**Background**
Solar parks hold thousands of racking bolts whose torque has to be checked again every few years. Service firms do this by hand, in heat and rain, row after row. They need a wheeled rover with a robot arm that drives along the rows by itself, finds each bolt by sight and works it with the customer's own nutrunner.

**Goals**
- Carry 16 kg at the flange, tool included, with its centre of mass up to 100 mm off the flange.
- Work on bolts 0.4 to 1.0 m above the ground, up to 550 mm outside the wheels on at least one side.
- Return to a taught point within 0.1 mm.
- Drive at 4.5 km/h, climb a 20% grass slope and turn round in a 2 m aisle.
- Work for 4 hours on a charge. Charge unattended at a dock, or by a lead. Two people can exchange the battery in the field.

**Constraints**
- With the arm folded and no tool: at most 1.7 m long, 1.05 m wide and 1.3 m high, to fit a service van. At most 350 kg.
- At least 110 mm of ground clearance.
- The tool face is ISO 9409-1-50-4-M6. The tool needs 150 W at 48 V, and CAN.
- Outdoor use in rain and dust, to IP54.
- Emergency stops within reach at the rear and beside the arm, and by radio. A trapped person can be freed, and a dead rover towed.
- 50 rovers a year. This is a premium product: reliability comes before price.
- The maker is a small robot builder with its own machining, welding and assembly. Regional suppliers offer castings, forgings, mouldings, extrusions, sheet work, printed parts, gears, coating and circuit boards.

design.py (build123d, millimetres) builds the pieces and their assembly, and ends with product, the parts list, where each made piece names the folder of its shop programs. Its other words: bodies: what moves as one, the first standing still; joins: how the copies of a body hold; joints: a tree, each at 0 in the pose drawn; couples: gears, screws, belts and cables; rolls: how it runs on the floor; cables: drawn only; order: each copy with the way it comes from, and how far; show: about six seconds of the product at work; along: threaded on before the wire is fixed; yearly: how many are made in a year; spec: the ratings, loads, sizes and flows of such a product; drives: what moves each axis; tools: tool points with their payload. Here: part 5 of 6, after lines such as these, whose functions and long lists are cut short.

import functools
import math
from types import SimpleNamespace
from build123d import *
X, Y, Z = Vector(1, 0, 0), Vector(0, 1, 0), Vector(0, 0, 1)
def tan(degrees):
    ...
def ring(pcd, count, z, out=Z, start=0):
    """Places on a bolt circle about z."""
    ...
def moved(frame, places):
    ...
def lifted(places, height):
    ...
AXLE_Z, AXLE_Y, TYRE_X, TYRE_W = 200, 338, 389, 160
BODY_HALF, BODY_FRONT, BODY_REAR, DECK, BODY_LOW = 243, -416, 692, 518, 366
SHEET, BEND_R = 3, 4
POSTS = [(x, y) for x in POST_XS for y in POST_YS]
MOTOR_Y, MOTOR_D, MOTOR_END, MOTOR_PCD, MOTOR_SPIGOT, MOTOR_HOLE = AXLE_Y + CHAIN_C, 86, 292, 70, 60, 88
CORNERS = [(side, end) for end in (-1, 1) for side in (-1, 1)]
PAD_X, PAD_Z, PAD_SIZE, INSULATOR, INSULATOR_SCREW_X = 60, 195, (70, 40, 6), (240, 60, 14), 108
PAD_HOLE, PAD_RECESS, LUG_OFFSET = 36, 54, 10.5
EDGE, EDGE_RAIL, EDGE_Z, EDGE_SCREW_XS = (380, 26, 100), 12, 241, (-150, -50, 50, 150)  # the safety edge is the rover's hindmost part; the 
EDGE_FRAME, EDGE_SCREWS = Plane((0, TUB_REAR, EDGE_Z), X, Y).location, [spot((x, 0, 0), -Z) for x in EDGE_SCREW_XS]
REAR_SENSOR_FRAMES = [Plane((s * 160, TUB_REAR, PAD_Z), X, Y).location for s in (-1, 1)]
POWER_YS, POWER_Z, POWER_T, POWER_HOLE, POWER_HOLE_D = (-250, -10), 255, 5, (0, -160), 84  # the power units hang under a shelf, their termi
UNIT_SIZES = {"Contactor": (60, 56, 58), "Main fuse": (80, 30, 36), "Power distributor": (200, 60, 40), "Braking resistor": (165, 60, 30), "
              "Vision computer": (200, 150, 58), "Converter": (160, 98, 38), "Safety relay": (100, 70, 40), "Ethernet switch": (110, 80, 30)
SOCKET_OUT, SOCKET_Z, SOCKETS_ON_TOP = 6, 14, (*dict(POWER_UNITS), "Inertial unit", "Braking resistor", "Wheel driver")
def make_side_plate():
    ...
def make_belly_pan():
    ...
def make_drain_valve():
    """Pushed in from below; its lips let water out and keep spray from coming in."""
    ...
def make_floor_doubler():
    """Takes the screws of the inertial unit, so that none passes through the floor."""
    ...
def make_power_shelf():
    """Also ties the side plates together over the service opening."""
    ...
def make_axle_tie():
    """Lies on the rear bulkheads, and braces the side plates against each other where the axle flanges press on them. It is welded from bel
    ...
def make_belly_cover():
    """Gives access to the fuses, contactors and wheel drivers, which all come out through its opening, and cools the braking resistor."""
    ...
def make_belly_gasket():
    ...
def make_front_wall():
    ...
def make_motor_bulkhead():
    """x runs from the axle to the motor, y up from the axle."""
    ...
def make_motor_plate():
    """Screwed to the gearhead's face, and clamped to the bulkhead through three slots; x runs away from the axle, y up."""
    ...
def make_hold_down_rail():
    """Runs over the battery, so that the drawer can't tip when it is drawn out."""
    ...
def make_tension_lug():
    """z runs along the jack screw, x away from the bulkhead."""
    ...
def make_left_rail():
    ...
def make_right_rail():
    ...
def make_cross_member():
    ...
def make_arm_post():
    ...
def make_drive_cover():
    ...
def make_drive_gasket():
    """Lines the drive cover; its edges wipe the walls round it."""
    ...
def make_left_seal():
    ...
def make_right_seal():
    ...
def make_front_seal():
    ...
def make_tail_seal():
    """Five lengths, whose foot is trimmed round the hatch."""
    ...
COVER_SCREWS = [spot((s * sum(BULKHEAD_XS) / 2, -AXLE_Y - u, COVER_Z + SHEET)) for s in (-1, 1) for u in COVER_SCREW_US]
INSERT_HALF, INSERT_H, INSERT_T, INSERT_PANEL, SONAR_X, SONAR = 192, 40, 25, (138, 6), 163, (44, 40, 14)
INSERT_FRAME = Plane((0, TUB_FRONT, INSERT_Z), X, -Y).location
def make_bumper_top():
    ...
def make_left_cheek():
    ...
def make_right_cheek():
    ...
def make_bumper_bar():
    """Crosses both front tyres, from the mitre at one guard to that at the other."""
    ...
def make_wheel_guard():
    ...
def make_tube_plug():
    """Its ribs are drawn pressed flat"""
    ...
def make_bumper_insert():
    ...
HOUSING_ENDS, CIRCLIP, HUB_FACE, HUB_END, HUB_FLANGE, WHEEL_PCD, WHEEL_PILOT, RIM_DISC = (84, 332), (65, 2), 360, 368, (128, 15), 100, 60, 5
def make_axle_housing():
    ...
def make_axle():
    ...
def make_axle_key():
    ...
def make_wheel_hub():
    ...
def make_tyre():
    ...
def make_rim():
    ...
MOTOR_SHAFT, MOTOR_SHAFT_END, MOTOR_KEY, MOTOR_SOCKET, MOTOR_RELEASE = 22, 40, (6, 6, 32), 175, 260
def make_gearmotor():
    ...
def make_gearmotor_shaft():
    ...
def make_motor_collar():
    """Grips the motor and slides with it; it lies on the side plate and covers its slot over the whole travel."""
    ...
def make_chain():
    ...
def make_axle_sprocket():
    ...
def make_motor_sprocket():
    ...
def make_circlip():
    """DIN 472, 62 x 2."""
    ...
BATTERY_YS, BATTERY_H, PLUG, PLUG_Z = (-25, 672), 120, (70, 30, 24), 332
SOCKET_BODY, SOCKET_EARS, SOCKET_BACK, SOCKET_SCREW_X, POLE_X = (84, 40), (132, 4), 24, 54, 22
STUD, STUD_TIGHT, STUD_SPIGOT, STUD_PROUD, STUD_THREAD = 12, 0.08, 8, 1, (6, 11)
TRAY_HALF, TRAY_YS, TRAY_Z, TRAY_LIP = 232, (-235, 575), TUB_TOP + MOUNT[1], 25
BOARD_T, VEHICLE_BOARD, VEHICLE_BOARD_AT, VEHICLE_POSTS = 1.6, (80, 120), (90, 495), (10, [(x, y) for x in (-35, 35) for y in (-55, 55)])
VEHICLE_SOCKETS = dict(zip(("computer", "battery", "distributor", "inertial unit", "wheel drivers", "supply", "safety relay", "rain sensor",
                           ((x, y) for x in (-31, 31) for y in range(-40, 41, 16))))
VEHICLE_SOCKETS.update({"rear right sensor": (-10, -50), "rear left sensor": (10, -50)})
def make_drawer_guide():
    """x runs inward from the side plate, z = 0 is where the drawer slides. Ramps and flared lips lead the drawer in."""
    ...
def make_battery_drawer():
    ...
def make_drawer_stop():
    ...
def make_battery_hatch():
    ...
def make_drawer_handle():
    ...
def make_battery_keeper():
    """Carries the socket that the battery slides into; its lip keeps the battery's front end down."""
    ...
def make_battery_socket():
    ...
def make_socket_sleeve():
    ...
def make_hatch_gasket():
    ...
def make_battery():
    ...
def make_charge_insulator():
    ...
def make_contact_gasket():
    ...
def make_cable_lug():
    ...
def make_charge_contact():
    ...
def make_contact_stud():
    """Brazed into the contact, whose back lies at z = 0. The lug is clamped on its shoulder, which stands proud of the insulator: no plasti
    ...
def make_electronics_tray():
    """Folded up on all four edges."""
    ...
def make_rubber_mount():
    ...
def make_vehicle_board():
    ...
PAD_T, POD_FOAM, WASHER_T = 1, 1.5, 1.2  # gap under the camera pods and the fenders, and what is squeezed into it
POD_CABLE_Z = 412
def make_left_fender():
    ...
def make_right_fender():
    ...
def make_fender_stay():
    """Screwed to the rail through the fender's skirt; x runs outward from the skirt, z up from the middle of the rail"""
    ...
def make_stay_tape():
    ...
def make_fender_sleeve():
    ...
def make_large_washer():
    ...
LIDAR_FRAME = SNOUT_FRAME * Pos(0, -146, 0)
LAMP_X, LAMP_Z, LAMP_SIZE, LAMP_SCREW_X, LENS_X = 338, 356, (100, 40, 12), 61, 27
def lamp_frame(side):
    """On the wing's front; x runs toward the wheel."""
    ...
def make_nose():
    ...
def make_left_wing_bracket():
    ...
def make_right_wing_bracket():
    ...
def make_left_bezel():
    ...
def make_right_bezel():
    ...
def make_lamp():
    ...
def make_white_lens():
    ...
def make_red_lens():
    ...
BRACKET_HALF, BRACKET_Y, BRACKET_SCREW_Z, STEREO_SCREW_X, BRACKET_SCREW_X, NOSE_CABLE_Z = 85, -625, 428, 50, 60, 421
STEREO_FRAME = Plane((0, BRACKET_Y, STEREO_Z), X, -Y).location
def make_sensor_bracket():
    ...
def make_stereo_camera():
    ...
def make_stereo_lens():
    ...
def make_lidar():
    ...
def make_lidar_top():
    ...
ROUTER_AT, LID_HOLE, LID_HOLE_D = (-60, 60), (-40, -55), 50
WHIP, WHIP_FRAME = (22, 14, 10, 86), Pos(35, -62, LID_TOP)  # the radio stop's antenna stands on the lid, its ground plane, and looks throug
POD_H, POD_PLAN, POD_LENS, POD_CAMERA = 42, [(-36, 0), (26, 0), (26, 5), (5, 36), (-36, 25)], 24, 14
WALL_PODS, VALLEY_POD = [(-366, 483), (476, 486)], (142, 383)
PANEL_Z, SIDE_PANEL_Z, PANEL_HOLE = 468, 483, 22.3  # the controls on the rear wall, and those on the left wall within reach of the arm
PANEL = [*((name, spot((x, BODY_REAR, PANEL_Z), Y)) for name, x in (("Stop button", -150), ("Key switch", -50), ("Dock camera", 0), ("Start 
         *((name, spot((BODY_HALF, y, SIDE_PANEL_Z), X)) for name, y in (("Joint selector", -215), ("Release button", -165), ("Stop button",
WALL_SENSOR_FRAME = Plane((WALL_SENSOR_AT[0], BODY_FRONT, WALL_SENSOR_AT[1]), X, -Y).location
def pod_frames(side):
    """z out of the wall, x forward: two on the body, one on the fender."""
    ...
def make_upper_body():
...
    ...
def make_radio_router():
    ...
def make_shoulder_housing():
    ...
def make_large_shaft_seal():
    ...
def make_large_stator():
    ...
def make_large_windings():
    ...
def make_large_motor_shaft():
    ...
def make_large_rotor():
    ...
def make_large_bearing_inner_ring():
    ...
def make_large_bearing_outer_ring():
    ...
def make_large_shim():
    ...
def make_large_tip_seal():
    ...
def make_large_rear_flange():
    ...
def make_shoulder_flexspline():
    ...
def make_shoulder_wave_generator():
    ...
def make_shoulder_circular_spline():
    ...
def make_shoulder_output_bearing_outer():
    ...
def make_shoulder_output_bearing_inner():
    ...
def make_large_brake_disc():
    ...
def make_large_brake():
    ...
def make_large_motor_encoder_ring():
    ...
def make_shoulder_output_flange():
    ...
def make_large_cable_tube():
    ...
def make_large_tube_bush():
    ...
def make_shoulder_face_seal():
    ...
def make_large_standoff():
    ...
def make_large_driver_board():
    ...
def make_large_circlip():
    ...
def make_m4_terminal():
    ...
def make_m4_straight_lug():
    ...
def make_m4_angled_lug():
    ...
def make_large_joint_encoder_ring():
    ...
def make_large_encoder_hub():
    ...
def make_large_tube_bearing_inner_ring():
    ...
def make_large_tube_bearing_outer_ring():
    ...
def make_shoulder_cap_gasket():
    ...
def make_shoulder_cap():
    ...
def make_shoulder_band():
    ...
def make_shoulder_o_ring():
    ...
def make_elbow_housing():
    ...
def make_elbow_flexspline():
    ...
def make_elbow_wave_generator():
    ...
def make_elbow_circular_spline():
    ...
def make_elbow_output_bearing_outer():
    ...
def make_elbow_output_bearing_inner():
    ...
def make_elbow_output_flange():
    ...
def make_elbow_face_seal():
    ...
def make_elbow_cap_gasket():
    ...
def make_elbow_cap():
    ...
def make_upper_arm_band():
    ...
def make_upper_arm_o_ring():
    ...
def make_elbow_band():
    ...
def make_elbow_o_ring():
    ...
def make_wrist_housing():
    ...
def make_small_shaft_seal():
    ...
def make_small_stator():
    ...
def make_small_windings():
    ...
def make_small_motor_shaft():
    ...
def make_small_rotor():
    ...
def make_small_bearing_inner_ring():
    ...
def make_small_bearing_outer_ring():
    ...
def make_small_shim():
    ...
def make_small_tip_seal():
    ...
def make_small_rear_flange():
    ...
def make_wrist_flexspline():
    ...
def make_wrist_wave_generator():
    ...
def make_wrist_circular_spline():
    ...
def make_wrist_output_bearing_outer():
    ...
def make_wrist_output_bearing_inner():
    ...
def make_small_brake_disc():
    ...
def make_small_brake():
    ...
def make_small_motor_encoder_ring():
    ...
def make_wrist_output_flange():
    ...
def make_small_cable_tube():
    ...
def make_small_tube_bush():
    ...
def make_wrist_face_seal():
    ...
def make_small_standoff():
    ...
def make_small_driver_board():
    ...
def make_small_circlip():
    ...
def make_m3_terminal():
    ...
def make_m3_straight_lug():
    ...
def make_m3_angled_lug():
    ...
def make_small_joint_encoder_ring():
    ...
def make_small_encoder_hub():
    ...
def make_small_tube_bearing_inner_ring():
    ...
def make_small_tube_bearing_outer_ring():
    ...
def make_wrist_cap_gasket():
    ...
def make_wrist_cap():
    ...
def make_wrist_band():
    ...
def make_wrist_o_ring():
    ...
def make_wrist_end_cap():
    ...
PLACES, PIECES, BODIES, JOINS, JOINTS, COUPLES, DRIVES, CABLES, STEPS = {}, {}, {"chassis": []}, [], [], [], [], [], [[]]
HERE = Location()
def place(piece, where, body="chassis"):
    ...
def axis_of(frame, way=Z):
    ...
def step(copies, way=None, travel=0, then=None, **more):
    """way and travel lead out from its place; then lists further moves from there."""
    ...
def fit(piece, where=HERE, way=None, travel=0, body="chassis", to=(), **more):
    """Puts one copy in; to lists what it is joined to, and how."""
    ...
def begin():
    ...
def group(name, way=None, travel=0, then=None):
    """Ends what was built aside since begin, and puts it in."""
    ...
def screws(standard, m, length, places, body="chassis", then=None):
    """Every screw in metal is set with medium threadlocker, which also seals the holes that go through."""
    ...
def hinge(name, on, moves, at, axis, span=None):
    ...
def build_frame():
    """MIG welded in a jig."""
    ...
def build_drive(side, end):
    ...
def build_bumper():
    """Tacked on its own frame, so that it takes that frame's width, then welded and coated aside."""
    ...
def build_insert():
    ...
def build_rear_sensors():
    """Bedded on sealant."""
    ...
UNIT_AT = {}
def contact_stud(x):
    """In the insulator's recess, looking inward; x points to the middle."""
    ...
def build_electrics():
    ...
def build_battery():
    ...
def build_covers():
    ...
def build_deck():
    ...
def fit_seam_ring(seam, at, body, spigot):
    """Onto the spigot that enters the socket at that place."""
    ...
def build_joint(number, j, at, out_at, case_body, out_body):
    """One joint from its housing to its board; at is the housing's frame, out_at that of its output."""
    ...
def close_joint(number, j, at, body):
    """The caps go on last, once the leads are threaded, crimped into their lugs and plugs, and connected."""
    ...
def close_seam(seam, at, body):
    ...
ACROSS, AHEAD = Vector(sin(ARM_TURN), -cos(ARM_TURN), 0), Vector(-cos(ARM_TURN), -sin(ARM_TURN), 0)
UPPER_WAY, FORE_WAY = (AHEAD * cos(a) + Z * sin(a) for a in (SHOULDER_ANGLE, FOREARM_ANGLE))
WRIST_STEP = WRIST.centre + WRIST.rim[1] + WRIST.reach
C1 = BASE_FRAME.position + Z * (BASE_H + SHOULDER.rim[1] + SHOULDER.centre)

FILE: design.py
C2 = C1 + ACROSS * (SHOULDER.reach + SHOULDER.rim[1] + SHOULDER.centre)
C3 = C2 + UPPER_WAY * UPPER_ARM
C4 = C3 - ACROSS * FOREARM_OFFSET + FORE_WAY * FOREARM
C5 = C4 + ACROSS * WRIST_STEP
C6 = C5 + AHEAD * WRIST_STEP
SIZES = {1: SHOULDER, 2: SHOULDER, 3: ELBOW, 4: WRIST, 5: WRIST, 6: WRIST}
CASE = {n: Plane(c - up * SIZES[n].centre, branch, up).location for n, c, branch, up in ((1, C1, ACROSS, Z), (2, C2, UPPER_WAY, ACROSS), (3, C3, -UPPER_WAY, ACROSS), (4, C4, -FORE_WAY, -ACROSS), (5, C5, -ACROSS, -AHEAD), (6, C6, -AHEAD, Z))}
BRANCH = {n: CASE[n] * branch_frame(SIZES[n]) for n in SIZES}
FOREARM_AT = Plane(CASE[3].position - ACROSS * ELBOW.rim[1], FORE_WAY, ACROSS).location
TOOL_AT = CASE[6] * Pos(0, 0, -WRIST.rim[1]) * Rot(0, 0, 180 + TOOL_TURN)
OUTPUT = {n: mouth * Pos(0, 0, SIZES[n].rim[1]) for n, mouth in {1: BASE_FRAME * Pos(0, 0, BASE_H), 2: BRANCH[1], 3: FOREARM_AT, 4: BRANCH[5], 5: BRANCH[6], 6: TOOL_AT}.items()}
LINKS = {1: ("link 1", "chassis"), 2: ("link 2", "link 1"), 3: ("link 2", "link 3"), 4: ("link 3", "link 4"), 5: ("link 4", "link 5"), 6: ("link 5", "link 6")}  # body of the housing, body of the output


def build_arm():
    def joint(n, way=None):
        begin()
        build_joint(n, SIZES[n], CASE[n], OUTPUT[n], *LINKS[n])
        group(f"joint {n}", way, 60)

    begin()
    fit("Arm plate")
    fit("Plate apron", HERE, -Z, 20)
    screws("ISO4762", 4, 45, lifted(APRON_SCREWS, APRON[1]))
    group("arm plate", Z, 60)
    screws("ISO4762", 10, 25, [Pos(x, y, DECK + POST_SEAT) for x, y in POSTS])
    for at in moved(BASE_FRAME, BASE_DOWELS):
        fit("Dowel", at * Pos(0, 0, -DOWEL[1] / 2), Z, 20, to=[("Arm plate-1", "press")])
    begin()
    fit("Arm base", BASE_FRAME)
    fit("Outlet cover", BASE_FRAME * OUTLET_FRAME, axis_of(BASE_FRAME, X), 40)
    screws("ISO4762", 3, 12, [BASE_FRAME * OUTLET_FRAME * Pos(s * 14, 0, 6) for s in (-1, 1)])
    group("base", Z, 40)
    screws("ISO4762", 8, 30, moved(BASE_FRAME, lifted(BASE_BOLTS, BASE_SEAT)))
    begin()
    joint(1)
    joint(2, ACROSS)
    close_seam(SHOULDER_SEAM, BRANCH[1], "link 1")
    begin()
    pipe = fit("Upper arm tube", BRANCH[2] * Pos(0, 0, COLLAR_H[0] + WELD_NECK), body="link 2")
    collars = [fit(name, BRANCH[n], -axis_of(BRANCH[n]), 30, "link 2", [(pipe, "weld")]) for name, n in (("Shoulder collar", 2), ("Elbow collar", 3))]  # TIG butt welds
    for n, end in zip((2, 3), collars):
        fit_seam_ring(SIZES[n].branch, BRANCH[n], "link 2", end)
    group("upper arm", UPPER_WAY, 60)
    close_seam(SHOULDER_SEAM, BRANCH[2], "link 2")
    joint(3, UPPER_WAY)
    close_seam(UPPER_SEAM, BRANCH[3], "link 2")
    fit_seam_ring(WRIST_SEAM, BRANCH[4], "link 3", fit("Forearm", FOREARM_AT, -ACROSS, 60, "link 3"))
    close_seam(ELBOW_SEAM, FOREARM_AT, "link 3")
    for n, way in ((4, FORE_WAY), (5, ACROSS), (6, AHEAD)):
        joint(n, way)
        close_seam(WRIST_SEAM, BRANCH[n], LINKS[n][0])
    fit("Tool flange", TOOL_AT, -Z, 40, "link 6")
    fit("Tool socket", TOOL_AT * TOOL_SOCKET, axis_of(TOOL_AT, X), 20, "link 6")
    close_seam(WRIST_SEAM, TOOL_AT, "link 6")
    for n in range(2, 7):
        close_joint(n, SIZES[n], CASE[n], LINKS[n][0])
    group("arm", Z, 80)
    close_seam(SHOULDER_SEAM, BASE_FRAME * Pos(0, 0, BASE_H), "chassis")
    close_joint(1, SIZES[1], CASE[1], LINKS[1][0])
    bend, tilt = FOREARM_ANGLE - SHOULDER_ANGLE, 90 - FOREARM_ANGLE
    spans = {1: [-360, 360], 2: [-85 - SHOULDER_ANGLE, 265 - SHOULDER_ANGLE], 3: [-175 - bend, 175 - bend], 4: [-85 - tilt, 265 - tilt], 5: [-360, 360], 6: [-360, 360]}
    for n, axis in zip(SIZES, (Z, -ACROSS, -ACROSS, -ACROSS, AHEAD, -Z)):
        hinge(f"J{n}", f"link {n - 1}" if n > 1 else "chassis", f"link {n}", CASE[n].position, axis, spans[n])


build_frame()
build_insert()
build_rear_sensors()
WHEELS = [build_drive(side, end) for side, end in CORNERS]
begin()
fit("Drive gasket", HERE, -Z, 10, to=[(fit("Drive cover"), "glue")])
group("drive cover", Z, 160)
screws("ISO7380", 4, 12, COVER_SCREWS)
build_bumper()
build_electrics()
build_covers()
TYRES = []
for (side, end), (wheel, at) in zip(CORNERS, WHEELS):
    TYRES.append([wheel, place("Tyre", Plane((side * TYRE_X, end * AXLE_Y, AXLE_Z), -Y, -X).location, wheel)])
    step([TYRES[-1][1], place("Rim", at * Pos(0, 0, TYRE_X), wheel)], X * side, 180)
    screws("ISO4017", 12, 20, moved(at, ring(WHEEL_PCD, 4, HUB_FACE + RIM_DISC, start=45)), wheel)
build_battery()
build_deck()
build_arm()
JOINTS.sort(key=lambda joint: "rotor" in joint["name"])


# ---------------------------------------------------------------- cables
def laid(d, corners):
    """Points and headings of a cable that runs from corner to corner, with bends of 3.3 diameters."""
    corners = [Vector(corner) for corner in corners]
    ways = [(b - a).normalized() for a, b in zip(corners, corners[1:])]
    points = [(corners[0], ways[0])]
    for corner, before, after in zip(corners[1:], ways, ways[1:]):
        reach = 3.3 * d * tan(before.get_angle(after) / 2)
        points += [(corner - before * reach, before), (corner + after * reach, after)]
    points.append((corners[-1], ways[-1]))
    return [point for k, point in enumerate(points) if k == 0 or (point[0] - points[k - 1][0]).length > 0.5]


def cable(d, colour, *runs):
    """Each run is a body and the corners on it."""
    through = [[body, [round(v, 2) for v in point], [round(v, 4) for v in way]] for body, corners in runs for point, way in laid(d, corners)]
    CABLES.append({"d": d, "finish": f"{colour} rubber", "through": through})


def wire(d, colour, *corners):
    cable(d, colour, ("chassis", corners))


def on(frame, *points):
    return [(frame * Pos(point)).position for point in points]


def terminal(copy, along, stub=0):
    """A socket of a boxed unit, and the corner straight in front of it."""
    name = copy.rsplit("-", 1)[0]
    _, width, height = UNIT_SIZES[name]
    if name in SOCKETS_ON_TOP:
        return on(UNIT_AT[copy], *[(along, width / 2 - SOCKET_Z, height + SOCKET_OUT + out) for out in (0, stub)])
    return on(UNIT_AT[copy], *[(along, width / 2 + SOCKET_OUT + out, SOCKET_Z) for out in (0, stub)])


def board_socket(name, stub):
    return on(Pos(*VEHICLE_BOARD_AT, TRAY_Z + SHEET + VEHICLE_POSTS[0] + BOARD_T + 3), *[(*VEHICLE_SOCKETS[name], out) for out in (0, stub + 20)])


LANE = iter([(x, z) for z in range(446, 508, 8) for x in (0, -8, 8, -16, 16, -24, 24)])


def along_lane(d, colour, start, end):
    """From one end into the harness over the tray's middle, and out to the other. An end is its corners, or a unit and its socket."""
    ends = [e if isinstance(e, list) else board_socket(e[1], 4 * d) if e[0] == "Vehicle board" else terminal(f"{e[0]}-1", e[1], 4.4 * d) for e in (start, end)]
    (x, z), (a, b) = next(LANE), (Vector(e[-1]).Y for e in ends)
    lead = math.copysign(8 * d + 12, b - a)
    wire(d, colour, *ends[0], *([(x, a + lead, z), (x, b - lead, z)] if abs(b - a) > 2 * abs(lead) + 4 * d else []), *ends[1][::-1])


def up_to_tray(dx, dy, low=300):
    """Through the holes of the power shelf and the tray."""
    return [(POWER_HOLE[0] + dx, POWER_HOLE[1] + dy, z) for z in (low, TRAY_Z + 42)]


def from_rear_wall(frame, x, z, dx, dy):
    """Forward under the battery and the power units."""
    start = on(frame, (0, 0, 0), (0, 0, -45))
    return [*start, (x, MOTOR_Y + 75, z), (x, 60, z), (x, 10, z - 45), *up_to_tray(dx, dy, z - 45)]


def arch(d, colour, start, end, z):
    """Between two terminals in the tub."""
    a, b = terminal(*start)[0], terminal(*end)[0]
    wire(d, colour, a, (a.X, a.Y, z), (b.X, b.Y, z), b)


def risen(copy, along, z):
    """A terminal in the tub, and the corner above or below it."""
    a = terminal(copy, along)[0]
    return [a, (a.X, a.Y, z)]


def from_panel(number, beside=0):
    """Out of the back of a control, toward the lane."""
    at = PANEL[number][1]
    back, clear = (p + X * beside for p in on(at, (0, 0, -42), (0, 0, -75)))
    return [back, clear, (8 * number - 16 + beside, TRAY_YS[1] - 20, PANEL_Z)] if at.position.Y == BODY_REAR else [back, on(at, (0, 0, -195))[0]]


def wire_power():
    plug_y, plug_z, bus, down_y = BATTERY_YS[0] - PLUG[2], PLUG_Z, "Power distributor-1", POWER_HOLE[1] - 18
    for colour, x, unit in (("red", -POLE_X, "Main fuse-1"), ("black", POLE_X, bus)):
        wire(9, colour, (x, plug_y, plug_z), (x, down_y, plug_z), (x, down_y, 172), *risen(unit, x, 172)[::-1])
    along_lane(4, "violet", [(0, plug_y, plug_z), *up_to_tray(0, 24, plug_z)], ("Vehicle board", "battery"))
    arch(9, "red", ("Main fuse-1", 22), ("Contactor-2", 14), 158)
    arch(9, "red", ("Contactor-2", -10), ("Contactor-1", 14), 158)
    arch(9, "red", ("Contactor-1", -14), (bus, -80), 158)
    arch(6, "red", ("Main fuse-1", 8), (bus, -12), 186)
    arch(4, "red", ("Contactor-2", -20), (bus, 44), 172)  # precharge, from between the contactors
    along_lane(4, "yellow", [*risen("Contactor-2", 2, 172), *up_to_tray(12, -30, 172)], ("Safety relay", -30))
    arch(4, "yellow", ("Contactor-1", 0), (bus, -71), 172)  # its coil waits for the precharge
    wire(7, "orange", *risen(bus, -3, 182), (-95, 20, 182), (-110, 240, 215), *risen("Braking resistor-1", -6, 215)[::-1])  # its loop lets the belly cover down
    for s, colour in ((-1, "black"), (1, "red")):
        lug = on(contact_stud(s * PAD_X), (LUG_OFFSET, 0, STUD_PROUD + 20), (LUG_OFFSET, 0, 45))
        wire(6, colour, *lug, (s * 12, lug[1].Y - 40, 232), (s * 12, 200, 232), *risen(bus, s * 36, 180)[::-1])
    along_lane(7, "orange", from_panel(4), [*risen(bus, 10, 181), *up_to_tray(0, 10, 181)])
    for k, (side, end) in enumerate(CORNERS, 1):
        driver, y = f"Wheel driver-{k}", end * MOTOR_Y - end * (MOTOR_D / 2 - 6)
        feed = terminal(driver, 40 * side * end, 34)
        wire(7, "orange", *feed, *[(side * 100, feed[1].Y - 20, 172)] * (end < 0), *risen(bus, side * (52 + 10 * (end > 0)), 176)[::-1])
        wire(8, "orange", (side * MOTOR_SOCKET, y, AXLE_Z), (side * MOTOR_SOCKET, y - end * 30, AXLE_Z), (side * 135, end * (AXLE_Y + 70), 246), (side * 125, end * (AXLE_Y - 70), 246), *terminal(driver, -55 * side * end, 34)[::-1])
    along_lane(9, "orange", [*risen(bus, 80, 174), *up_to_tray(10, -4, 174)], ("Arm controller", 70))
    along_lane(4, "red", [*risen(bus, -28, 190), *up_to_tray(-20, 6, 190)], ("Arm controller", 54))
    along_lane(5, "orange", [*risen(bus, -20, 184), *up_to_tray(-10, -4, 184)], ("Converter", -60))


def wire_controls():
    for along, load in ((-46, ("Vision computer", 80)), (-34, ("Ethernet switch", 40)), (-22, ("Safety relay", -20)), (-10, ("Vehicle board", "supply"))):
        along_lane(4, "red", ("Converter", along), load)
    for start, end in ((("Vision computer", -84), ("Ethernet switch", -30)), (("Arm controller", 40), ("Ethernet switch", 28))):
        along_lane(4, "blue", start, end)
    along_lane(4, "violet", ("Vision computer", 68), ("Vehicle board", "computer"))
    along_lane(4, "violet", [*risen("Inertial unit-1", 0, 285), *up_to_tray(0, -20, 285)], ("Vehicle board", "inertial unit"))
    along_lane(4, "violet", [*risen("Power distributor-1", -90, 190), *up_to_tray(-28, 12, 190)], ("Vehicle board", "distributor"))
    along_lane(4, "yellow", [*risen("Power distributor-1", 90, 190), *up_to_tray(28, 12, 190)], ("Safety relay", -24))
    for colour, along, dx, end in (("violet", 14, 20, ("Vehicle board", "wheel drivers")), ("yellow", 24, 28, ("Safety relay", -4))):
        lead = terminal("Wheel driver-2", along, 40)
        along_lane(4, colour, [*lead, *up_to_tray(dx, dx - 26, lead[1].Z)], end)
    for a, b in ((2, 4), (3, 1)):  # from driver to driver
        wire(5, "violet", *terminal(f"Wheel driver-{a}", -14, 30), *terminal(f"Wheel driver-{b}", 14, 30)[::-1])
    wire(5, "violet", terminal("Wheel driver-4", -14)[0], terminal("Wheel driver-3", 14)[0])
    along_lane(4, "yellow", ("Arm controller", 20), ("Safety relay", -10))
    along_lane(3, "yellow", ("Vehicle board", "safety relay"), ("Safety relay", 3))
    for number, beside, end in ((0, 0, ("Safety relay", 10)), (1, 3, ("Safety relay", 17)), (1, -3, ("Converter", 50)), (3, 0, ("Safety relay", 24)), (5, 0, ("Arm controller", -8)), (6, 0, ("Arm controller", 4)),
                                (7, 0, ("Safety relay", -36))):
        along_lane(4, "yellow", from_panel(number, beside), end)
    along_lane(3, "yellow", from_rear_wall(EDGE_FRAME, 0, EDGE_Z, -2, 31), ("Safety relay", 31))
    for along, dx, end in ((-20, -6, ("Converter", 20)), (20, 6, ("Ethernet switch", 16))):
        a, b = terminal("Radio router-1", along, 25)
        along_lane(4, "blue", [a, b, b + Z * 45, (LID_HOLE[0] + dx, LID_HOLE[1], b.Z + 45), (LID_HOLE[0] + dx, LID_HOLE[1], DECK - 26)], end)
    for k in range(3):  # GNSS, LTE and Wi-Fi
        (a, b), x = terminal("Radio router-1", 7 * k - 43, 20), 3.2 * (k - 1)
        wire(3, "black", *on(ANTENNA_FRAME, (x, 0, 0), (x, 0, -40)), b + Z * 70, b, a)
    foot = on(WHIP_FRAME, (-WHIP[0] / 2, 0, WHIP[1] - 3))[0]
    along_lane(3, "black", [foot, (LID_HOLE[0] + 14, foot.Y, foot.Z), (LID_HOLE[0] + 14, foot.Y, DECK - 22)], ("Safety relay", -41))


def wire_sensors():
    inward = lambda dx, dz: [(dx, BODY_FRONT - 30, NOSE_CABLE_Z + dz), (dx, BODY_FRONT + 40, NOSE_CABLE_Z + dz), (dx * 3, TRAY_YS[0] - 40, 460 + 2 * dz)]
    lidar = on(LIDAR_FRAME, (0, 0, 0), (0, 0, -23))
    along_lane(5, "blue", [*lidar, *inward(0, 2.7)], ("Ethernet switch", 4))
    along_lane(5, "black", [*on(STEREO_FRAME, (0, 0, 0), (0, 0, -100)), *inward(0, -2.7)], ("Vision computer", 56))
    along_lane(3, "grey", on(WALL_SENSOR_FRAME, (0, 0, 0), (0, 0, -150)), ("Vehicle board", "rain sensor"))
    along_lane(4, "black", on(REAR_CAMERA_FRAME, (0, 0, 0), (0, 0, -42)), ("Vision computer", -72))
    along_lane(3, "black", from_panel(2), ("Vision computer", -65))
    back = (POD_FACE * Pos(0, 0, -POD_CAMERA - 2)).position + Z * PAD_T
    bend = back + axis_of(POD_FACE) * ((-3 - back.X) / axis_of(POD_FACE).X)
    for side, name in ((-1, "right"), (1, "left")):
        along_lane(4, "red", [*on(lamp_frame(side), (0, 0, 0), (0, 0, -30)), (side * 70, -500, LAMP_Z), *inward(side * 3.7, 0)], ("Vehicle board", f"{name} lamp"))
        channel = on(INSERT_FRAME, (side * SONAR_X, 0, INSERT_T), (side * SONAR_X, 0, 8), (side * 3, 0, 8), (side * 3, 0, -230))
        along_lane(3, "grey", [*channel, (side * 6, POWER_YS[0] - 30, 300), *up_to_tray(side * 6, -26)], ("Vehicle board", f"{name} sensor"))
        along_lane(3, "grey", from_rear_wall(REAR_SENSOR_FRAMES[side > 0], side * 22, 240, side * 18, 26), ("Vehicle board", f"rear {name} sensor"))
        front, rear, valley = pod_frames(side)
        for frame, along in ((front, 38), (rear, -54)):
            along_lane(3, "black", on(frame, back, bend, (-3, 0, -190)), ("Vision computer", along + 5 * side))
        y = VALLEY_POD[0] + 3
        under_tray = [(side * (BODY_HALF + 16), y, POD_CABLE_Z), (side * 100, y, POD_CABLE_Z), *up_to_tray(side * 10, 22, POD_CABLE_Z)]
        along_lane(3, "black", [*on(valley, back, bend, (-3, 0, -14)), *under_tray], ("Vision computer", 16 + 5 * side))


def plug_z(m):
    """Height at which the leads leave a signal plug."""
    return board_z(m) + DRIVER_T + BRAKE_PLUG[2] / 2 + 0.5


def lug_mouth(n, role, level):
    """Where a lead leaves its lug, in the joint's frame."""
    m = SIZES[n].drive
    size, angled, at = joint_lugs(n, m)[role][level]
    (d, length), t = size.barrel, size.ring[1]
    return on(Pos(0, 0, board_z(m)) * at, (size.angled, 0, t - length) if angled else (size.straight + length, 0, d / 2 - t / 2))[0]


def over_tube(n, k, y):
    """From a straight lug, or for k = 0 the inner CAN socket, down into the cable tube."""
    m = SIZES[n].drive
    start = lug_mouth(n, f"wrist {POLES[k]}" if n == 3 else POLES[k], -1) if k else Vector(m.signals[0] - BRAKE_PLUG[0] / 2, 0, plug_z(m))
    return on(CASE[n], start, (0, y, start.Z), (0, y, board_z(m) - 25))


def into_branch(n, k, y):
    """From an angled lug, or for k = 0 the outer CAN socket, past the motor to the mouth of the branch."""
    j, m = SIZES[n], SIZES[n].drive
    x = m.rises[0]
    if k:
        mouth = lug_mouth(n, POLES[k], 0)
        start = [mouth, mouth - Z * 4, (x, y, m.flange[2] + 6)]
    else:
        start = [(m.signals[1] + BRAKE_PLUG[0] / 2, 0, plug_z(m)), (x, 0, plug_z(m))]
    return on(CASE[n], *start, (x, y, j.centre), (j.reach + 6, y, j.centre))


def wire_arm():
    for colour, k in (("red", 1), ("violet", 0), ("black", -1)):
        large, small, y = LARGE.wires[k == 0], SMALL.wires[k == 0], k * (LARGE.wires[0] + LARGE.wires[1] + 0.1) / 2
        feed = terminal("Arm controller-1", -66 + 8 * k, 24 + 5 * k)
        rise = tuple(on(CASE[1], (0, y, 0))[0])[:2]
        cable(large, colour, ("chassis", [*feed, (feed[1].X, TRAY_YS[0] - 20, 462), (feed[1].X, rise[1], 462), (*rise, 462), (*rise, CASE[1].position.Z + 10)]), ("link 1", over_tube(1, k, y)[::-1]))
        cable(large, colour, ("link 1", into_branch(1, k, y)), ("link 2", over_tube(2, k, y)[::-1]))
        cable(large, colour, ("link 2", [*into_branch(2, k, y), *on(BRANCH[2], (2 * y, 0, UPPER_ARM / 3)), *into_branch(3, k, y)[::-1]]))
        y = k * SMALL.wires[0]
        forearm = on(FOREARM_AT, (0, y, 12), (0, y, -45), (50, y, FOREARM_Z), (FOREARM_END / 2, 0, FOREARM_Z + 2 * y), (FOREARM_END - 40, -y, FOREARM_Z))
        cable(small, colour, ("link 2", over_tube(3, k, y)), ("link 3", forearm), ("link 3", into_branch(4, k, y)[::-1]))
        for n in (4, 5):
            cable(small, colour, (LINKS[n][0], over_tube(n, k, y)), (LINKS[n][1], into_branch(n + 1, k, y)[::-1]))
        y, z = k * 2.3, TOOL_SOCKET.position.Z
        cable(2.2, colour, ("link 5", over_tube(6, k, y)), ("link 6", on(TOOL_AT, (0, -y, 10), (0, -y, z), (TOOL_SOCKET.position.X - 10, -y, z))))
    for n, j in SIZES.items():
        m, body = j.drive, LINKS[n][0]
        coil, z = m.stator[0] / 2 - m.rim - 2, m.stator_z + m.stator[2] + m.winding
        for k, colour in ((-1, "brown"), (0, "blue"), (1, "yellow")):
            x, entry = k * (m.wires[2] + 0.2), board_z(m) + DRIVER_T + BLOCK_ENTRY[1]
            end = [lug_mouth(n, PHASES[k], 0) - Z * drop for drop in (4, 0)] if m is LARGE else [(k * m.motor[0], y, entry) for y in (m.rises[1], m.motor[1] + BLOCK_ENTRY[0])]
            cable(m.wires[2], colour, (body, on(CASE[n], (x, coil, z), (x, coil, z + 1.4 * m.wires[2]), (x, m.rises[1], m.flange[2] + 5), *end)))
        low, top = brake_top(m) - 3, plug_z(m)
        cable(2, "white", (body, on(CASE[n] * Rot(0, 0, BRAKE_ANGLE), (m.brake[0] / 2, 0, low), (m.rises[2], 0, low), (m.rises[2], 0, top), (m.signals[2] + BRAKE_PLUG[0] / 2, 0, top))))
    light_plug = CASE[6] * Pos(0, 0, board_z(SMALL)) * LIGHT_PLUG
    cable(3, "green", ("link 5", on(light_plug, (0, 0, BRAKE_PLUG[2]), (0, 0, WRIST.end - CAP_DISH - board_z(SMALL) - DRIVER_T))))


wire_power()
wire_controls()
wire_sensors()
wire_arm()


def copies(name, piece):
    return [where * piece for where in PLACES[name]]


if __name__ == "__main__":
    assembly = Compound(children=[
        *copies("Belly pan", make_belly_pan()),  # Belly pan
        *copies("Motor bulkhead", make_motor_bulkhead()),  # Motor bulkhead
        *copies("Tension lug", make_tension_lug()),  # Tension lug
        *copies("Floor doubler", make_floor_doubler()),  # Floor doubler
        *copies("Side plate", make_side_plate()),  # Side plate
        *copies("Power shelf", make_power_shelf()),  # Power shelf
        *copies("Axle tie", make_axle_tie()),  # Axle tie
        *copies("Cross member", make_cross_member()),  # Cross member
        *copies("Front wall", make_front_wall()),  # Front wall
        *copies("Battery keeper", make_battery_keeper()),  # Battery keeper
        *copies("Hold-down rail", make_hold_down_rail()),  # Hold-down rail
        *copies("Right rail", make_right_rail()),  # Right rail
        *copies("Left rail", make_left_rail()),  # Left rail
        *copies("Arm post", make_arm_post()),  # Arm post
        *copies("Clinch nut", make_clinch_nut()),  # Clinch nut
        *copies("Drain valve", make_drain_valve()),  # Drain valve
        *copies("Sensor bush", make_sensor_bush()),  # Sensor bush
        *copies("Bumper insert", make_bumper_insert()),  # Bumper insert
        *copies("Bumper sensor", make_bumper_sensor()),  # Bumper sensor
        *copies("Sensor lens", make_sensor_lens()),  # Sensor lens
        *copies("Cap screw M3x14", screw("ISO4762", 3, 14)),  # Cap screw M3x14
        *copies("Tapping screw 4.2x16", screw("TAPPING", 4.2, 16)),  # Tapping screw 4.2x16
        *copies("Small bush", make_small_bush()),  # Small bush
        *copies("Cap screw M3x8", screw("ISO4762", 3, 8)),  # Cap screw M3x8
        *copies("Edge rail", make_edge_rail()),  # Edge rail
        *copies("Safety edge", make_safety_edge()),  # Safety edge
        *copies("Cap screw M5x10", screw("ISO4762", 5, 10)),  # Cap screw M5x10
        *copies("Axle housing", make_axle_housing()),  # Axle housing
        *copies("Wheel bearing inner ring", make_wheel_bearing_inner_ring()),  # Wheel bearing inner ring
        *copies("Wheel bearing outer ring", make_wheel_bearing_outer_ring()),  # Wheel bearing outer ring
        *copies("Circlip", make_circlip()),  # Circlip
        *copies("Axle seal", make_axle_seal()),  # Axle seal
        *copies("Axle", make_axle()),  # Axle
        *copies("Cap screw M6x16", screw("ISO4762", 6, 16)),  # Cap screw M6x16
        *copies("Axle key", make_axle_key()),  # Axle key
        *copies("Wheel hub", make_wheel_hub()),  # Wheel hub

        *copies("Axle washer", make_axle_washer()),  # Axle washer
        *copies("Axle nut", make_axle_nut()),  # Axle nut
        *copies("Motor plate", make_motor_plate()),  # Motor plate
        *copies("Clamp washer", make_clamp_washer()),  # Clamp washer
        *copies("Cap screw M8x16", screw("ISO4762", 8, 16)),  # Cap screw M8x16
        *copies("Motor collar", make_motor_collar()),  # Motor collar
        *copies("Gearmotor", make_gearmotor()),  # Gearmotor
        *copies("Gearmotor shaft", make_gearmotor_shaft()),  # Gearmotor shaft
        *copies("Set screw M8x50", screw("ISO4026", 8, 50)),  # Set screw M8x50
        *copies("Lock nut", make_lock_nut()),  # Lock nut
        *copies("Axle sprocket", make_axle_sprocket()),  # Axle sprocket
        *copies("Set screw M6x10", screw("ISO4026", 6, 10)),  # Set screw M6x10
        *copies("Motor sprocket", make_motor_sprocket()),  # Motor sprocket
        *copies("Chain", make_chain()),  # Chain
        *copies("Drive cover", make_drive_cover()),  # Drive cover
        *copies("Drive gasket", make_drive_gasket()),  # Drive gasket
        *copies("Button screw M4x12", screw("ISO7380", 4, 12)),  # Button screw M4x12
        *copies("Bumper bar", make_bumper_bar()),  # Bumper bar
        *copies("Wheel guard", make_wheel_guard()),  # Wheel guard
        *copies("Right cheek", make_right_cheek()),  # Right cheek
        *copies("Left cheek", make_left_cheek()),  # Left cheek
        *copies("Bumper top", make_bumper_top()),  # Bumper top
        *copies("Tube plug", make_tube_plug()),  # Tube plug
        *copies("Countersunk screw M6x14", screw("ISO10642", 6, 14)),  # Countersunk screw M6x14
        *copies("Wheel driver", make_wheel_driver()),  # Wheel driver
        *copies("Cap screw M5x8", screw("ISO4762", 5, 8)),  # Cap screw M5x8
        *copies("Contactor", make_contactor()),  # Contactor
        *copies("Main fuse", make_main_fuse()),  # Main fuse
        *copies("Power distributor", make_power_distributor()),  # Power distributor
        *copies("Shelf bush", make_shelf_bush()),  # Shelf bush
        *copies("Inertial unit", make_inertial_unit()),  # Inertial unit
        *copies("Battery socket", make_battery_socket()),  # Battery socket
        *copies("Socket sleeve", make_socket_sleeve()),  # Socket sleeve
        *copies("Large washer", make_large_washer()),  # Large washer
        *copies("Cap screw M5x12", screw("ISO4762", 5, 12)),  # Cap screw M5x12
        *copies("Belly cover", make_belly_cover()),  # Belly cover
        *copies("Belly gasket", make_belly_gasket()),  # Belly gasket
        *copies("Braking resistor", make_braking_resistor()),  # Braking resistor
        *copies("Button screw M5x14", screw("ISO7380", 5, 14)),  # Button screw M5x14
        *copies("Charge insulator", make_charge_insulator()),  # Charge insulator
        *copies("Charge contact", make_charge_contact()),  # Charge contact
        *copies("Contact stud", make_contact_stud()),  # Contact stud
        *copies("Contact gasket", make_contact_gasket()),  # Contact gasket
        *copies("Cable lug", make_cable_lug()),  # Cable lug
        *copies("Contact washer", make_contact_washer()),  # Contact washer
        *copies("Terminal nut", make_terminal_nut()),  # Terminal nut
        *copies("Cap screw M5x14", screw("ISO4762", 5, 14)),  # Cap screw M5x14
        *copies("Drawer guide", make_drawer_guide()),  # Drawer guide
        *copies("Cap screw M5x20", screw("ISO4762", 5, 20)),  # Cap screw M5x20
        *copies("Rubber mount", make_rubber_mount()),  # Rubber mount
        *copies("Electronics tray", make_electronics_tray()),  # Electronics tray
        *copies("Tray bush", make_tray_bush()),  # Tray bush
        *copies("Arm controller", make_arm_controller()),  # Arm controller
        *copies("Converter", make_converter()),  # Converter
        *copies("Vision computer", make_vision_computer()),  # Vision computer
        *copies("Ethernet switch", make_ethernet_switch()),  # Ethernet switch
        *copies("Safety relay", make_safety_relay()),  # Safety relay
        *copies("Short standoff", make_short_standoff()),  # Short standoff
        *copies("Vehicle board", make_vehicle_board()),  # Vehicle board
        *copies("Cap screw M3x6", screw("ISO4762", 3, 6)),  # Cap screw M3x6
        *copies("Button screw M5x8", screw("ISO7380", 5, 8)),  # Button screw M5x8
        *copies("Right seal", make_right_seal()),  # Right seal
        *copies("Left seal", make_left_seal()),  # Left seal
        *copies("Front seal", make_front_seal()),  # Front seal
        *copies("Tail seal", make_tail_seal()),  # Tail seal
        *copies("Upper body", make_upper_body()),  # Upper body
        *copies("Ball corner", make_ball_corner()),  # Ball corner
        *copies("Post bush", make_post_bush()),  # Post bush
        *copies("Deck stiffener", make_deck_stiffener()),  # Deck stiffener
        *copies("Deck tie", make_deck_tie()),  # Deck tie
        *copies("Button screw M5x10", screw("ISO7380", 5, 10)),  # Button screw M5x10
        *copies("Nose bush", make_nose_bush()),  # Nose bush
        *copies("Deck bush", make_deck_bush()),  # Deck bush
        *copies("Camera pod", make_camera_pod()),  # Camera pod
        *copies("Pod gasket", make_pod_gasket()),  # Pod gasket
        *copies("Pod camera", make_pod_camera()),  # Pod camera
        *copies("Pod lens", make_pod_lens()),  # Pod lens
        *copies("Rain sensor", make_rain_sensor()),  # Rain sensor
        *copies("Stop button", make_stop_button()),  # Stop button
        *copies("Stop head", make_stop_head()),  # Stop head
        *copies("Panel nut", make_panel_nut()),  # Panel nut
        *copies("Key switch", make_key_switch()),  # Key switch
        *copies("Dock camera", make_dock_camera()),  # Dock camera
        *copies("Start button", make_start_button()),  # Start button
        *copies("Service socket", make_service_socket()),  # Service socket
        *copies("Joint selector", make_joint_selector()),  # Joint selector
        *copies("Release button", make_release_button()),  # Release button
        *copies("Nose", make_nose()),  # Nose
        *copies("Right bezel", make_right_bezel()),  # Right bezel
        *copies("Lamp", make_lamp()),  # Lamp
        *copies("White lens", make_white_lens()),  # White lens
        *copies("Red lens", make_red_lens()),  # Red lens
        *copies("Tapping screw 4.2x13", screw("TAPPING", 4.2, 13)),  # Tapping screw 4.2x13
        *copies("Right wing bracket", make_right_wing_bracket()),  # Right wing bracket
        *copies("Left bezel", make_left_bezel()),  # Left bezel
        *copies("Left wing bracket", make_left_wing_bracket()),  # Left wing bracket
        *copies("Sensor bracket", make_sensor_bracket()),  # Sensor bracket
        *copies("Stereo camera", make_stereo_camera()),  # Stereo camera
        *copies("Stereo lens", make_stereo_lens()),  # Stereo lens
        *copies("Cap screw M4x10", screw("ISO4762", 4, 10)),  # Cap screw M4x10
        *copies("Lidar", make_lidar()),  # Lidar
        *copies("Lidar top", make_lidar_top()),  # Lidar top
        *copies("Cap screw M4x14", screw("ISO4762", 4, 14)),  # Cap screw M4x14
        *copies("Button screw M6x10", screw("ISO7380", 6, 10)),  # Button screw M6x10
        *copies("Fender sleeve", make_fender_sleeve()),  # Fender sleeve
        *copies("Fender washer", make_fender_washer()),  # Fender washer
        *copies("Right fender", make_right_fender()),  # Right fender
        *copies("Stay tape", make_stay_tape()),  # Stay tape
        *copies("Fender stay", make_fender_stay()),  # Fender stay
        *copies("Button screw M5x25", screw("ISO7380", 5, 25)),  # Button screw M5x25
        *copies("Button screw M5x20", screw("ISO7380", 5, 20)),  # Button screw M5x20
        *copies("Left fender", make_left_fender()),  # Left fender
        *copies("Tyre", make_tyre()),  # Tyre
        *copies("Rim", make_rim()),  # Rim
        *copies("Wheel bolt M12x20", screw("ISO4017", 12, 20)),  # Wheel bolt M12x20
        *copies("Battery drawer", make_battery_drawer()),  # Battery drawer
        *copies("Battery hatch", make_battery_hatch()),  # Battery hatch
        *copies("Drawer stop", make_drawer_stop()),  # Drawer stop
        *copies("Hatch gasket", make_hatch_gasket()),  # Hatch gasket
        *copies("Drawer handle", make_drawer_handle()),  # Drawer handle
        *copies("Cap screw M6x14", screw("ISO4762", 6, 14)),  # Cap screw M6x14
        *copies("Battery", make_battery()),  # Battery
        *copies("Button screw M6x12", screw("ISO7380", 6, 12)),  # Button screw M6x12
        *copies("Cap screw M10x25", screw("ISO4762", 10, 25)),  # Cap screw M10x25
        *copies("Button screw M5x12", screw("ISO7380", 5, 12)),  # Button screw M5x12
        *copies("Rear seal", make_rear_seal()),  # Rear seal
        *copies("Hatch spacer", make_hatch_spacer()),  # Hatch spacer
        *copies("Rear hatch", make_rear_hatch()),  # Rear hatch
        *copies("Hatch plate", make_hatch_plate()),  # Hatch plate
        *copies("Deck camera", make_deck_camera()),  # Deck camera
        *copies("Cap screw M4x12", screw("ISO4762", 4, 12)),  # Cap screw M4x12
        *copies("Deck lid", make_deck_lid()),  # Deck lid
        *copies("Lid gasket", make_lid_gasket()),  # Lid gasket
        *copies("Lid bush", make_lid_bush()),  # Lid bush
        *copies("Tower gasket", make_tower_gasket()),  # Tower gasket
        *copies("Countersunk screw M5x20", screw("ISO10642", 5, 20)),  # Countersunk screw M5x20
        *copies("Tool nest", make_tool_nest()),  # Tool nest
        *copies("Radio router", make_radio_router()),  # Radio router
        *copies("Stop antenna", make_stop_antenna()),  # Stop antenna
        *copies("Tower", make_tower()),  # Tower
        *copies("Ground plane", make_ground_plane()),  # Ground plane
        *copies("Antenna", make_antenna()),  # Antenna
        *copies("Tower clip", make_tower_clip()),  # Tower clip
        *copies("Cap screw M4x16", screw("ISO4762", 4, 16)),  # Cap screw M4x16
        *copies("Arm plate", make_arm_plate()),  # Arm plate
        *copies("Plate apron", make_plate_apron()),  # Plate apron
        *copies("Cap screw M4x45", screw("ISO4762", 4, 45)),  # Cap screw M4x45
        *copies("Dowel", make_dowel()),  # Dowel
        *copies("Arm base", make_arm_base()),  # Arm base
        *copies("Outlet cover", make_outlet_cover()),  # Outlet cover
        *copies("Cap screw M3x12", screw("ISO4762", 3, 12)),  # Cap screw M3x12
        *copies("Cap screw M8x30", screw("ISO4762", 8, 30)),  # Cap screw M8x30
        *copies("Shoulder housing", make_shoulder_housing()),  # Shoulder housing
        *copies("Large shaft seal", make_large_shaft_seal()),  # Large shaft seal
        *copies("Large stator", make_large_stator()),  # Large stator
        *copies("Large windings", make_large_windings()),  # Large windings
        *copies("Large motor shaft", make_large_motor_shaft()),  # Large motor shaft
        *copies("Large rotor", make_large_rotor()),  # Large rotor
        *copies("Large bearing inner ring", make_large_bearing_inner_ring()),  # Large bearing inner ring
        *copies("Large bearing outer ring", make_large_bearing_outer_ring()),  # Large bearing outer ring
        *copies("Large tip seal", make_large_tip_seal()),  # Large tip seal
        *copies("Large shim", make_large_shim()),  # Large shim
        *copies("Large rear flange", make_large_rear_flange()),  # Large rear flange
        *copies("Shoulder wave generator", make_shoulder_wave_generator()),  # Shoulder wave generator
        *copies("Large circlip", make_large_circlip()),  # Large circlip
        *copies("Shoulder flexspline", make_shoulder_flexspline()),  # Shoulder flexspline
        *copies("Shoulder circular spline", make_shoulder_circular_spline()),  # Shoulder circular spline
        *copies("Shoulder output bearing outer", make_shoulder_output_bearing_outer()),  # Shoulder output bearing outer
        *copies("Shoulder output bearing inner", make_shoulder_output_bearing_inner()),  # Shoulder output bearing inner
        *copies("Cap screw M6x70", screw("ISO4762", 6, 70)),  # Cap screw M6x70
        *copies("Large brake", make_large_brake()),  # Large brake
        *copies("Large brake disc", make_large_brake_disc()),  # Large brake disc
        *copies("Cap screw M3x20", screw("ISO4762", 3, 20)),  # Cap screw M3x20
        *copies("Shoulder output flange", make_shoulder_output_flange()),  # Shoulder output flange
        *copies("Large cable tube", make_large_cable_tube()),  # Large cable tube
        *copies("Large tube bush", make_large_tube_bush()),  # Large tube bush
        *copies("Shoulder face seal", make_shoulder_face_seal()),  # Shoulder face seal
        *copies("Shoulder O-ring", make_shoulder_o_ring()),  # Shoulder O-ring
        *copies("Cap screw M8x20", screw("ISO4762", 8, 20)),  # Cap screw M8x20
        *copies("Large tube bearing inner ring", make_large_tube_bearing_inner_ring()),  # Large tube bearing inner ring
        *copies("Large tube bearing outer ring", make_large_tube_bearing_outer_ring()),  # Large tube bearing outer ring
        *copies("Large encoder hub", make_large_encoder_hub()),  # Large encoder hub
        *copies("Large motor encoder ring", make_large_motor_encoder_ring()),  # Large motor encoder ring
        *copies("Set screw M3x8", screw("ISO4026", 3, 8)),  # Set screw M3x8
        *copies("Large joint encoder ring", make_large_joint_encoder_ring()),  # Large joint encoder ring
        *copies("Set screw M2x3", screw("ISO4026", 2, 3)),  # Set screw M2x3
        *copies("Large standoff", make_large_standoff()),  # Large standoff
        *copies("Large driver board", make_large_driver_board()),  # Large driver board
        *copies("Signal connector", make_signal_connector()),  # Signal connector
        *copies("Read head", make_read_head()),  # Read head
        *copies("Joint read head", make_joint_read_head()),  # Joint read head
        *copies("M4 terminal", make_m4_terminal()),  # M4 terminal
        *copies("M3 terminal", make_m3_terminal()),  # M3 terminal
        *copies("Gap pad", make_gap_pad()),  # Gap pad
        *copies("Shoulder band", make_shoulder_band()),  # Shoulder band
        *copies("Upper arm tube", make_upper_arm_tube()),  # Upper arm tube
        *copies("Shoulder collar", make_shoulder_collar()),  # Shoulder collar
        *copies("Elbow collar", make_elbow_collar()),  # Elbow collar
        *copies("Upper arm O-ring", make_upper_arm_o_ring()),  # Upper arm O-ring
        *copies("Elbow housing", make_elbow_housing()),  # Elbow housing
        *copies("Elbow wave generator", make_elbow_wave_generator()),  # Elbow wave generator
        *copies("Elbow flexspline", make_elbow_flexspline()),  # Elbow flexspline
        *copies("Elbow circular spline", make_elbow_circular_spline()),  # Elbow circular spline
        *copies("Elbow output bearing outer", make_elbow_output_bearing_outer()),  # Elbow output bearing outer
        *copies("Elbow output bearing inner", make_elbow_output_bearing_inner()),  # Elbow output bearing inner
        *copies("Cap screw M5x60", screw("ISO4762", 5, 60)),  # Cap screw M5x60
        *copies("Elbow output flange", make_elbow_output_flange()),  # Elbow output flange
        *copies("Elbow face seal", make_elbow_face_seal()),  # Elbow face seal
        *copies("Elbow O-ring", make_elbow_o_ring()),  # Elbow O-ring
        *copies("Upper arm band", make_upper_arm_band()),  # Upper arm band
        *copies("Forearm", make_forearm()),  # Forearm
        *copies("Wrist O-ring", make_wrist_o_ring()),  # Wrist O-ring
        *copies("Elbow band", make_elbow_band()),  # Elbow band
        *copies("Wrist housing", make_wrist_housing()),  # Wrist housing
        *copies("Small shaft seal", make_small_shaft_seal()),  # Small shaft seal
        *copies("Small stator", make_small_stator()),  # Small stator
        *copies("Small windings", make_small_windings()),  # Small windings
        *copies("Small motor shaft", make_small_motor_shaft()),  # Small motor shaft
        *copies("Small rotor", make_small_rotor()),  # Small rotor
        *copies("Small bearing inner ring", make_small_bearing_inner_ring()),  # Small bearing inner ring
        *copies("Small bearing outer ring", make_small_bearing_outer_ring()),  # Small bearing outer ring
        *copies("Small tip seal", make_small_tip_seal()),  # Small tip seal
        *copies("Small shim", make_small_shim()),  # Small shim
        *copies("Small rear flange", make_small_rear_flange()),  # Small rear flange
        *copies("Wrist wave generator", make_wrist_wave_generator()),  # Wrist wave generator
        *copies("Small circlip", make_small_circlip()),  # Small circlip
        *copies("Wrist flexspline", make_wrist_flexspline()),  # Wrist flexspline
        *copies("Wrist circular spline", make_wrist_circular_spline()),  # Wrist circular spline
        *copies("Wrist output bearing outer", make_wrist_output_bearing_outer()),  # Wrist output bearing outer
        *copies("Wrist output bearing inner", make_wrist_output_bearing_inner()),  # Wrist output bearing inner
        *copies("Cap screw M3x40", screw("ISO4762", 3, 40)),  # Cap screw M3x40
        *copies("Small brake", make_small_brake()),  # Small brake
        *copies("Small brake disc", make_small_brake_disc()),  # Small brake disc
        *copies("Cap screw M2.5x16", screw("ISO4762", 2.5, 16)),  # Cap screw M2.5x16
        *copies("Wrist output flange", make_wrist_output_flange()),  # Wrist output flange
        *copies("Small cable tube", make_small_cable_tube()),  # Small cable tube
        *copies("Small tube bush", make_small_tube_bush()),  # Small tube bush
        *copies("Wrist face seal", make_wrist_face_seal()),  # Wrist face seal
        *copies("Small tube bearing inner ring", make_small_tube_bearing_inner_ring()),  # Small tube bearing inner ring
        *copies("Small tube bearing outer ring", make_small_tube_bearing_outer_ring()),  # Small tube bearing outer ring
        *copies("Small encoder hub", make_small_encoder_hub()),  # Small encoder hub
        *copies("Small motor encoder ring", make_small_motor_encoder_ring()),  # Small motor encoder ring
        *copies("Small joint encoder ring", make_small_joint_encoder_ring()),  # Small joint encoder ring
        *copies("Small standoff", make_small_standoff()),  # Small standoff
        *copies("Small driver board", make_small_driver_board()),  # Small driver board
        *copies("Motor terminal block", make_motor_terminal_block()),  # Motor terminal block
        *copies("Countersunk screw M3x12", screw("ISO10642", 3, 12)),  # Countersunk screw M3x12
        *copies("Wrist band", make_wrist_band()),  # Wrist band
        *copies("Tool flange", make_tool_flange()),  # Tool flange
        *copies("Tool socket", make_tool_socket()),  # Tool socket
        *copies("M4 angled lug", make_m4_angled_lug()),  # M4 angled lug
        *copies("M4 straight lug", make_m4_straight_lug()),  # M4 straight lug
        *copies("Cap screw M4x6", screw("ISO4762", 4, 6)),  # Cap screw M4x6
        *copies("M3 angled lug", make_m3_angled_lug()),  # M3 angled lug
        *copies("Shoulder cap gasket", make_shoulder_cap_gasket()),  # Shoulder cap gasket
        *copies("Shoulder cap", make_shoulder_cap()),  # Shoulder cap
        *copies("Heat spreader", make_heat_spreader()),  # Heat spreader
        *copies("Cap screw M3x16", screw("ISO4762", 3, 16)),  # Cap screw M3x16
        *copies("M3 straight lug", make_m3_straight_lug()),  # M3 straight lug
        *copies("Elbow cap gasket", make_elbow_cap_gasket()),  # Elbow cap gasket
        *copies("Elbow cap", make_elbow_cap()),  # Elbow cap
        *copies("Wrist cap gasket", make_wrist_cap_gasket()),  # Wrist cap gasket
        *copies("Wrist cap", make_wrist_cap()),  # Wrist cap
        *copies("Wrist end cap", make_wrist_end_cap()),  # Wrist end cap
        *copies("LED ring", make_led_ring()),  # LED ring
        *copies("Light ring", make_light_ring()),  # Light ring
        *copies("Button disc", make_button_disc()),  # Button disc
        *copies("Teach button", make_teach_button()),  # Teach button
    ])

product = {
    "name": "ArmBot wheeled rover with a six-axis arm",
    "yearly": 50,
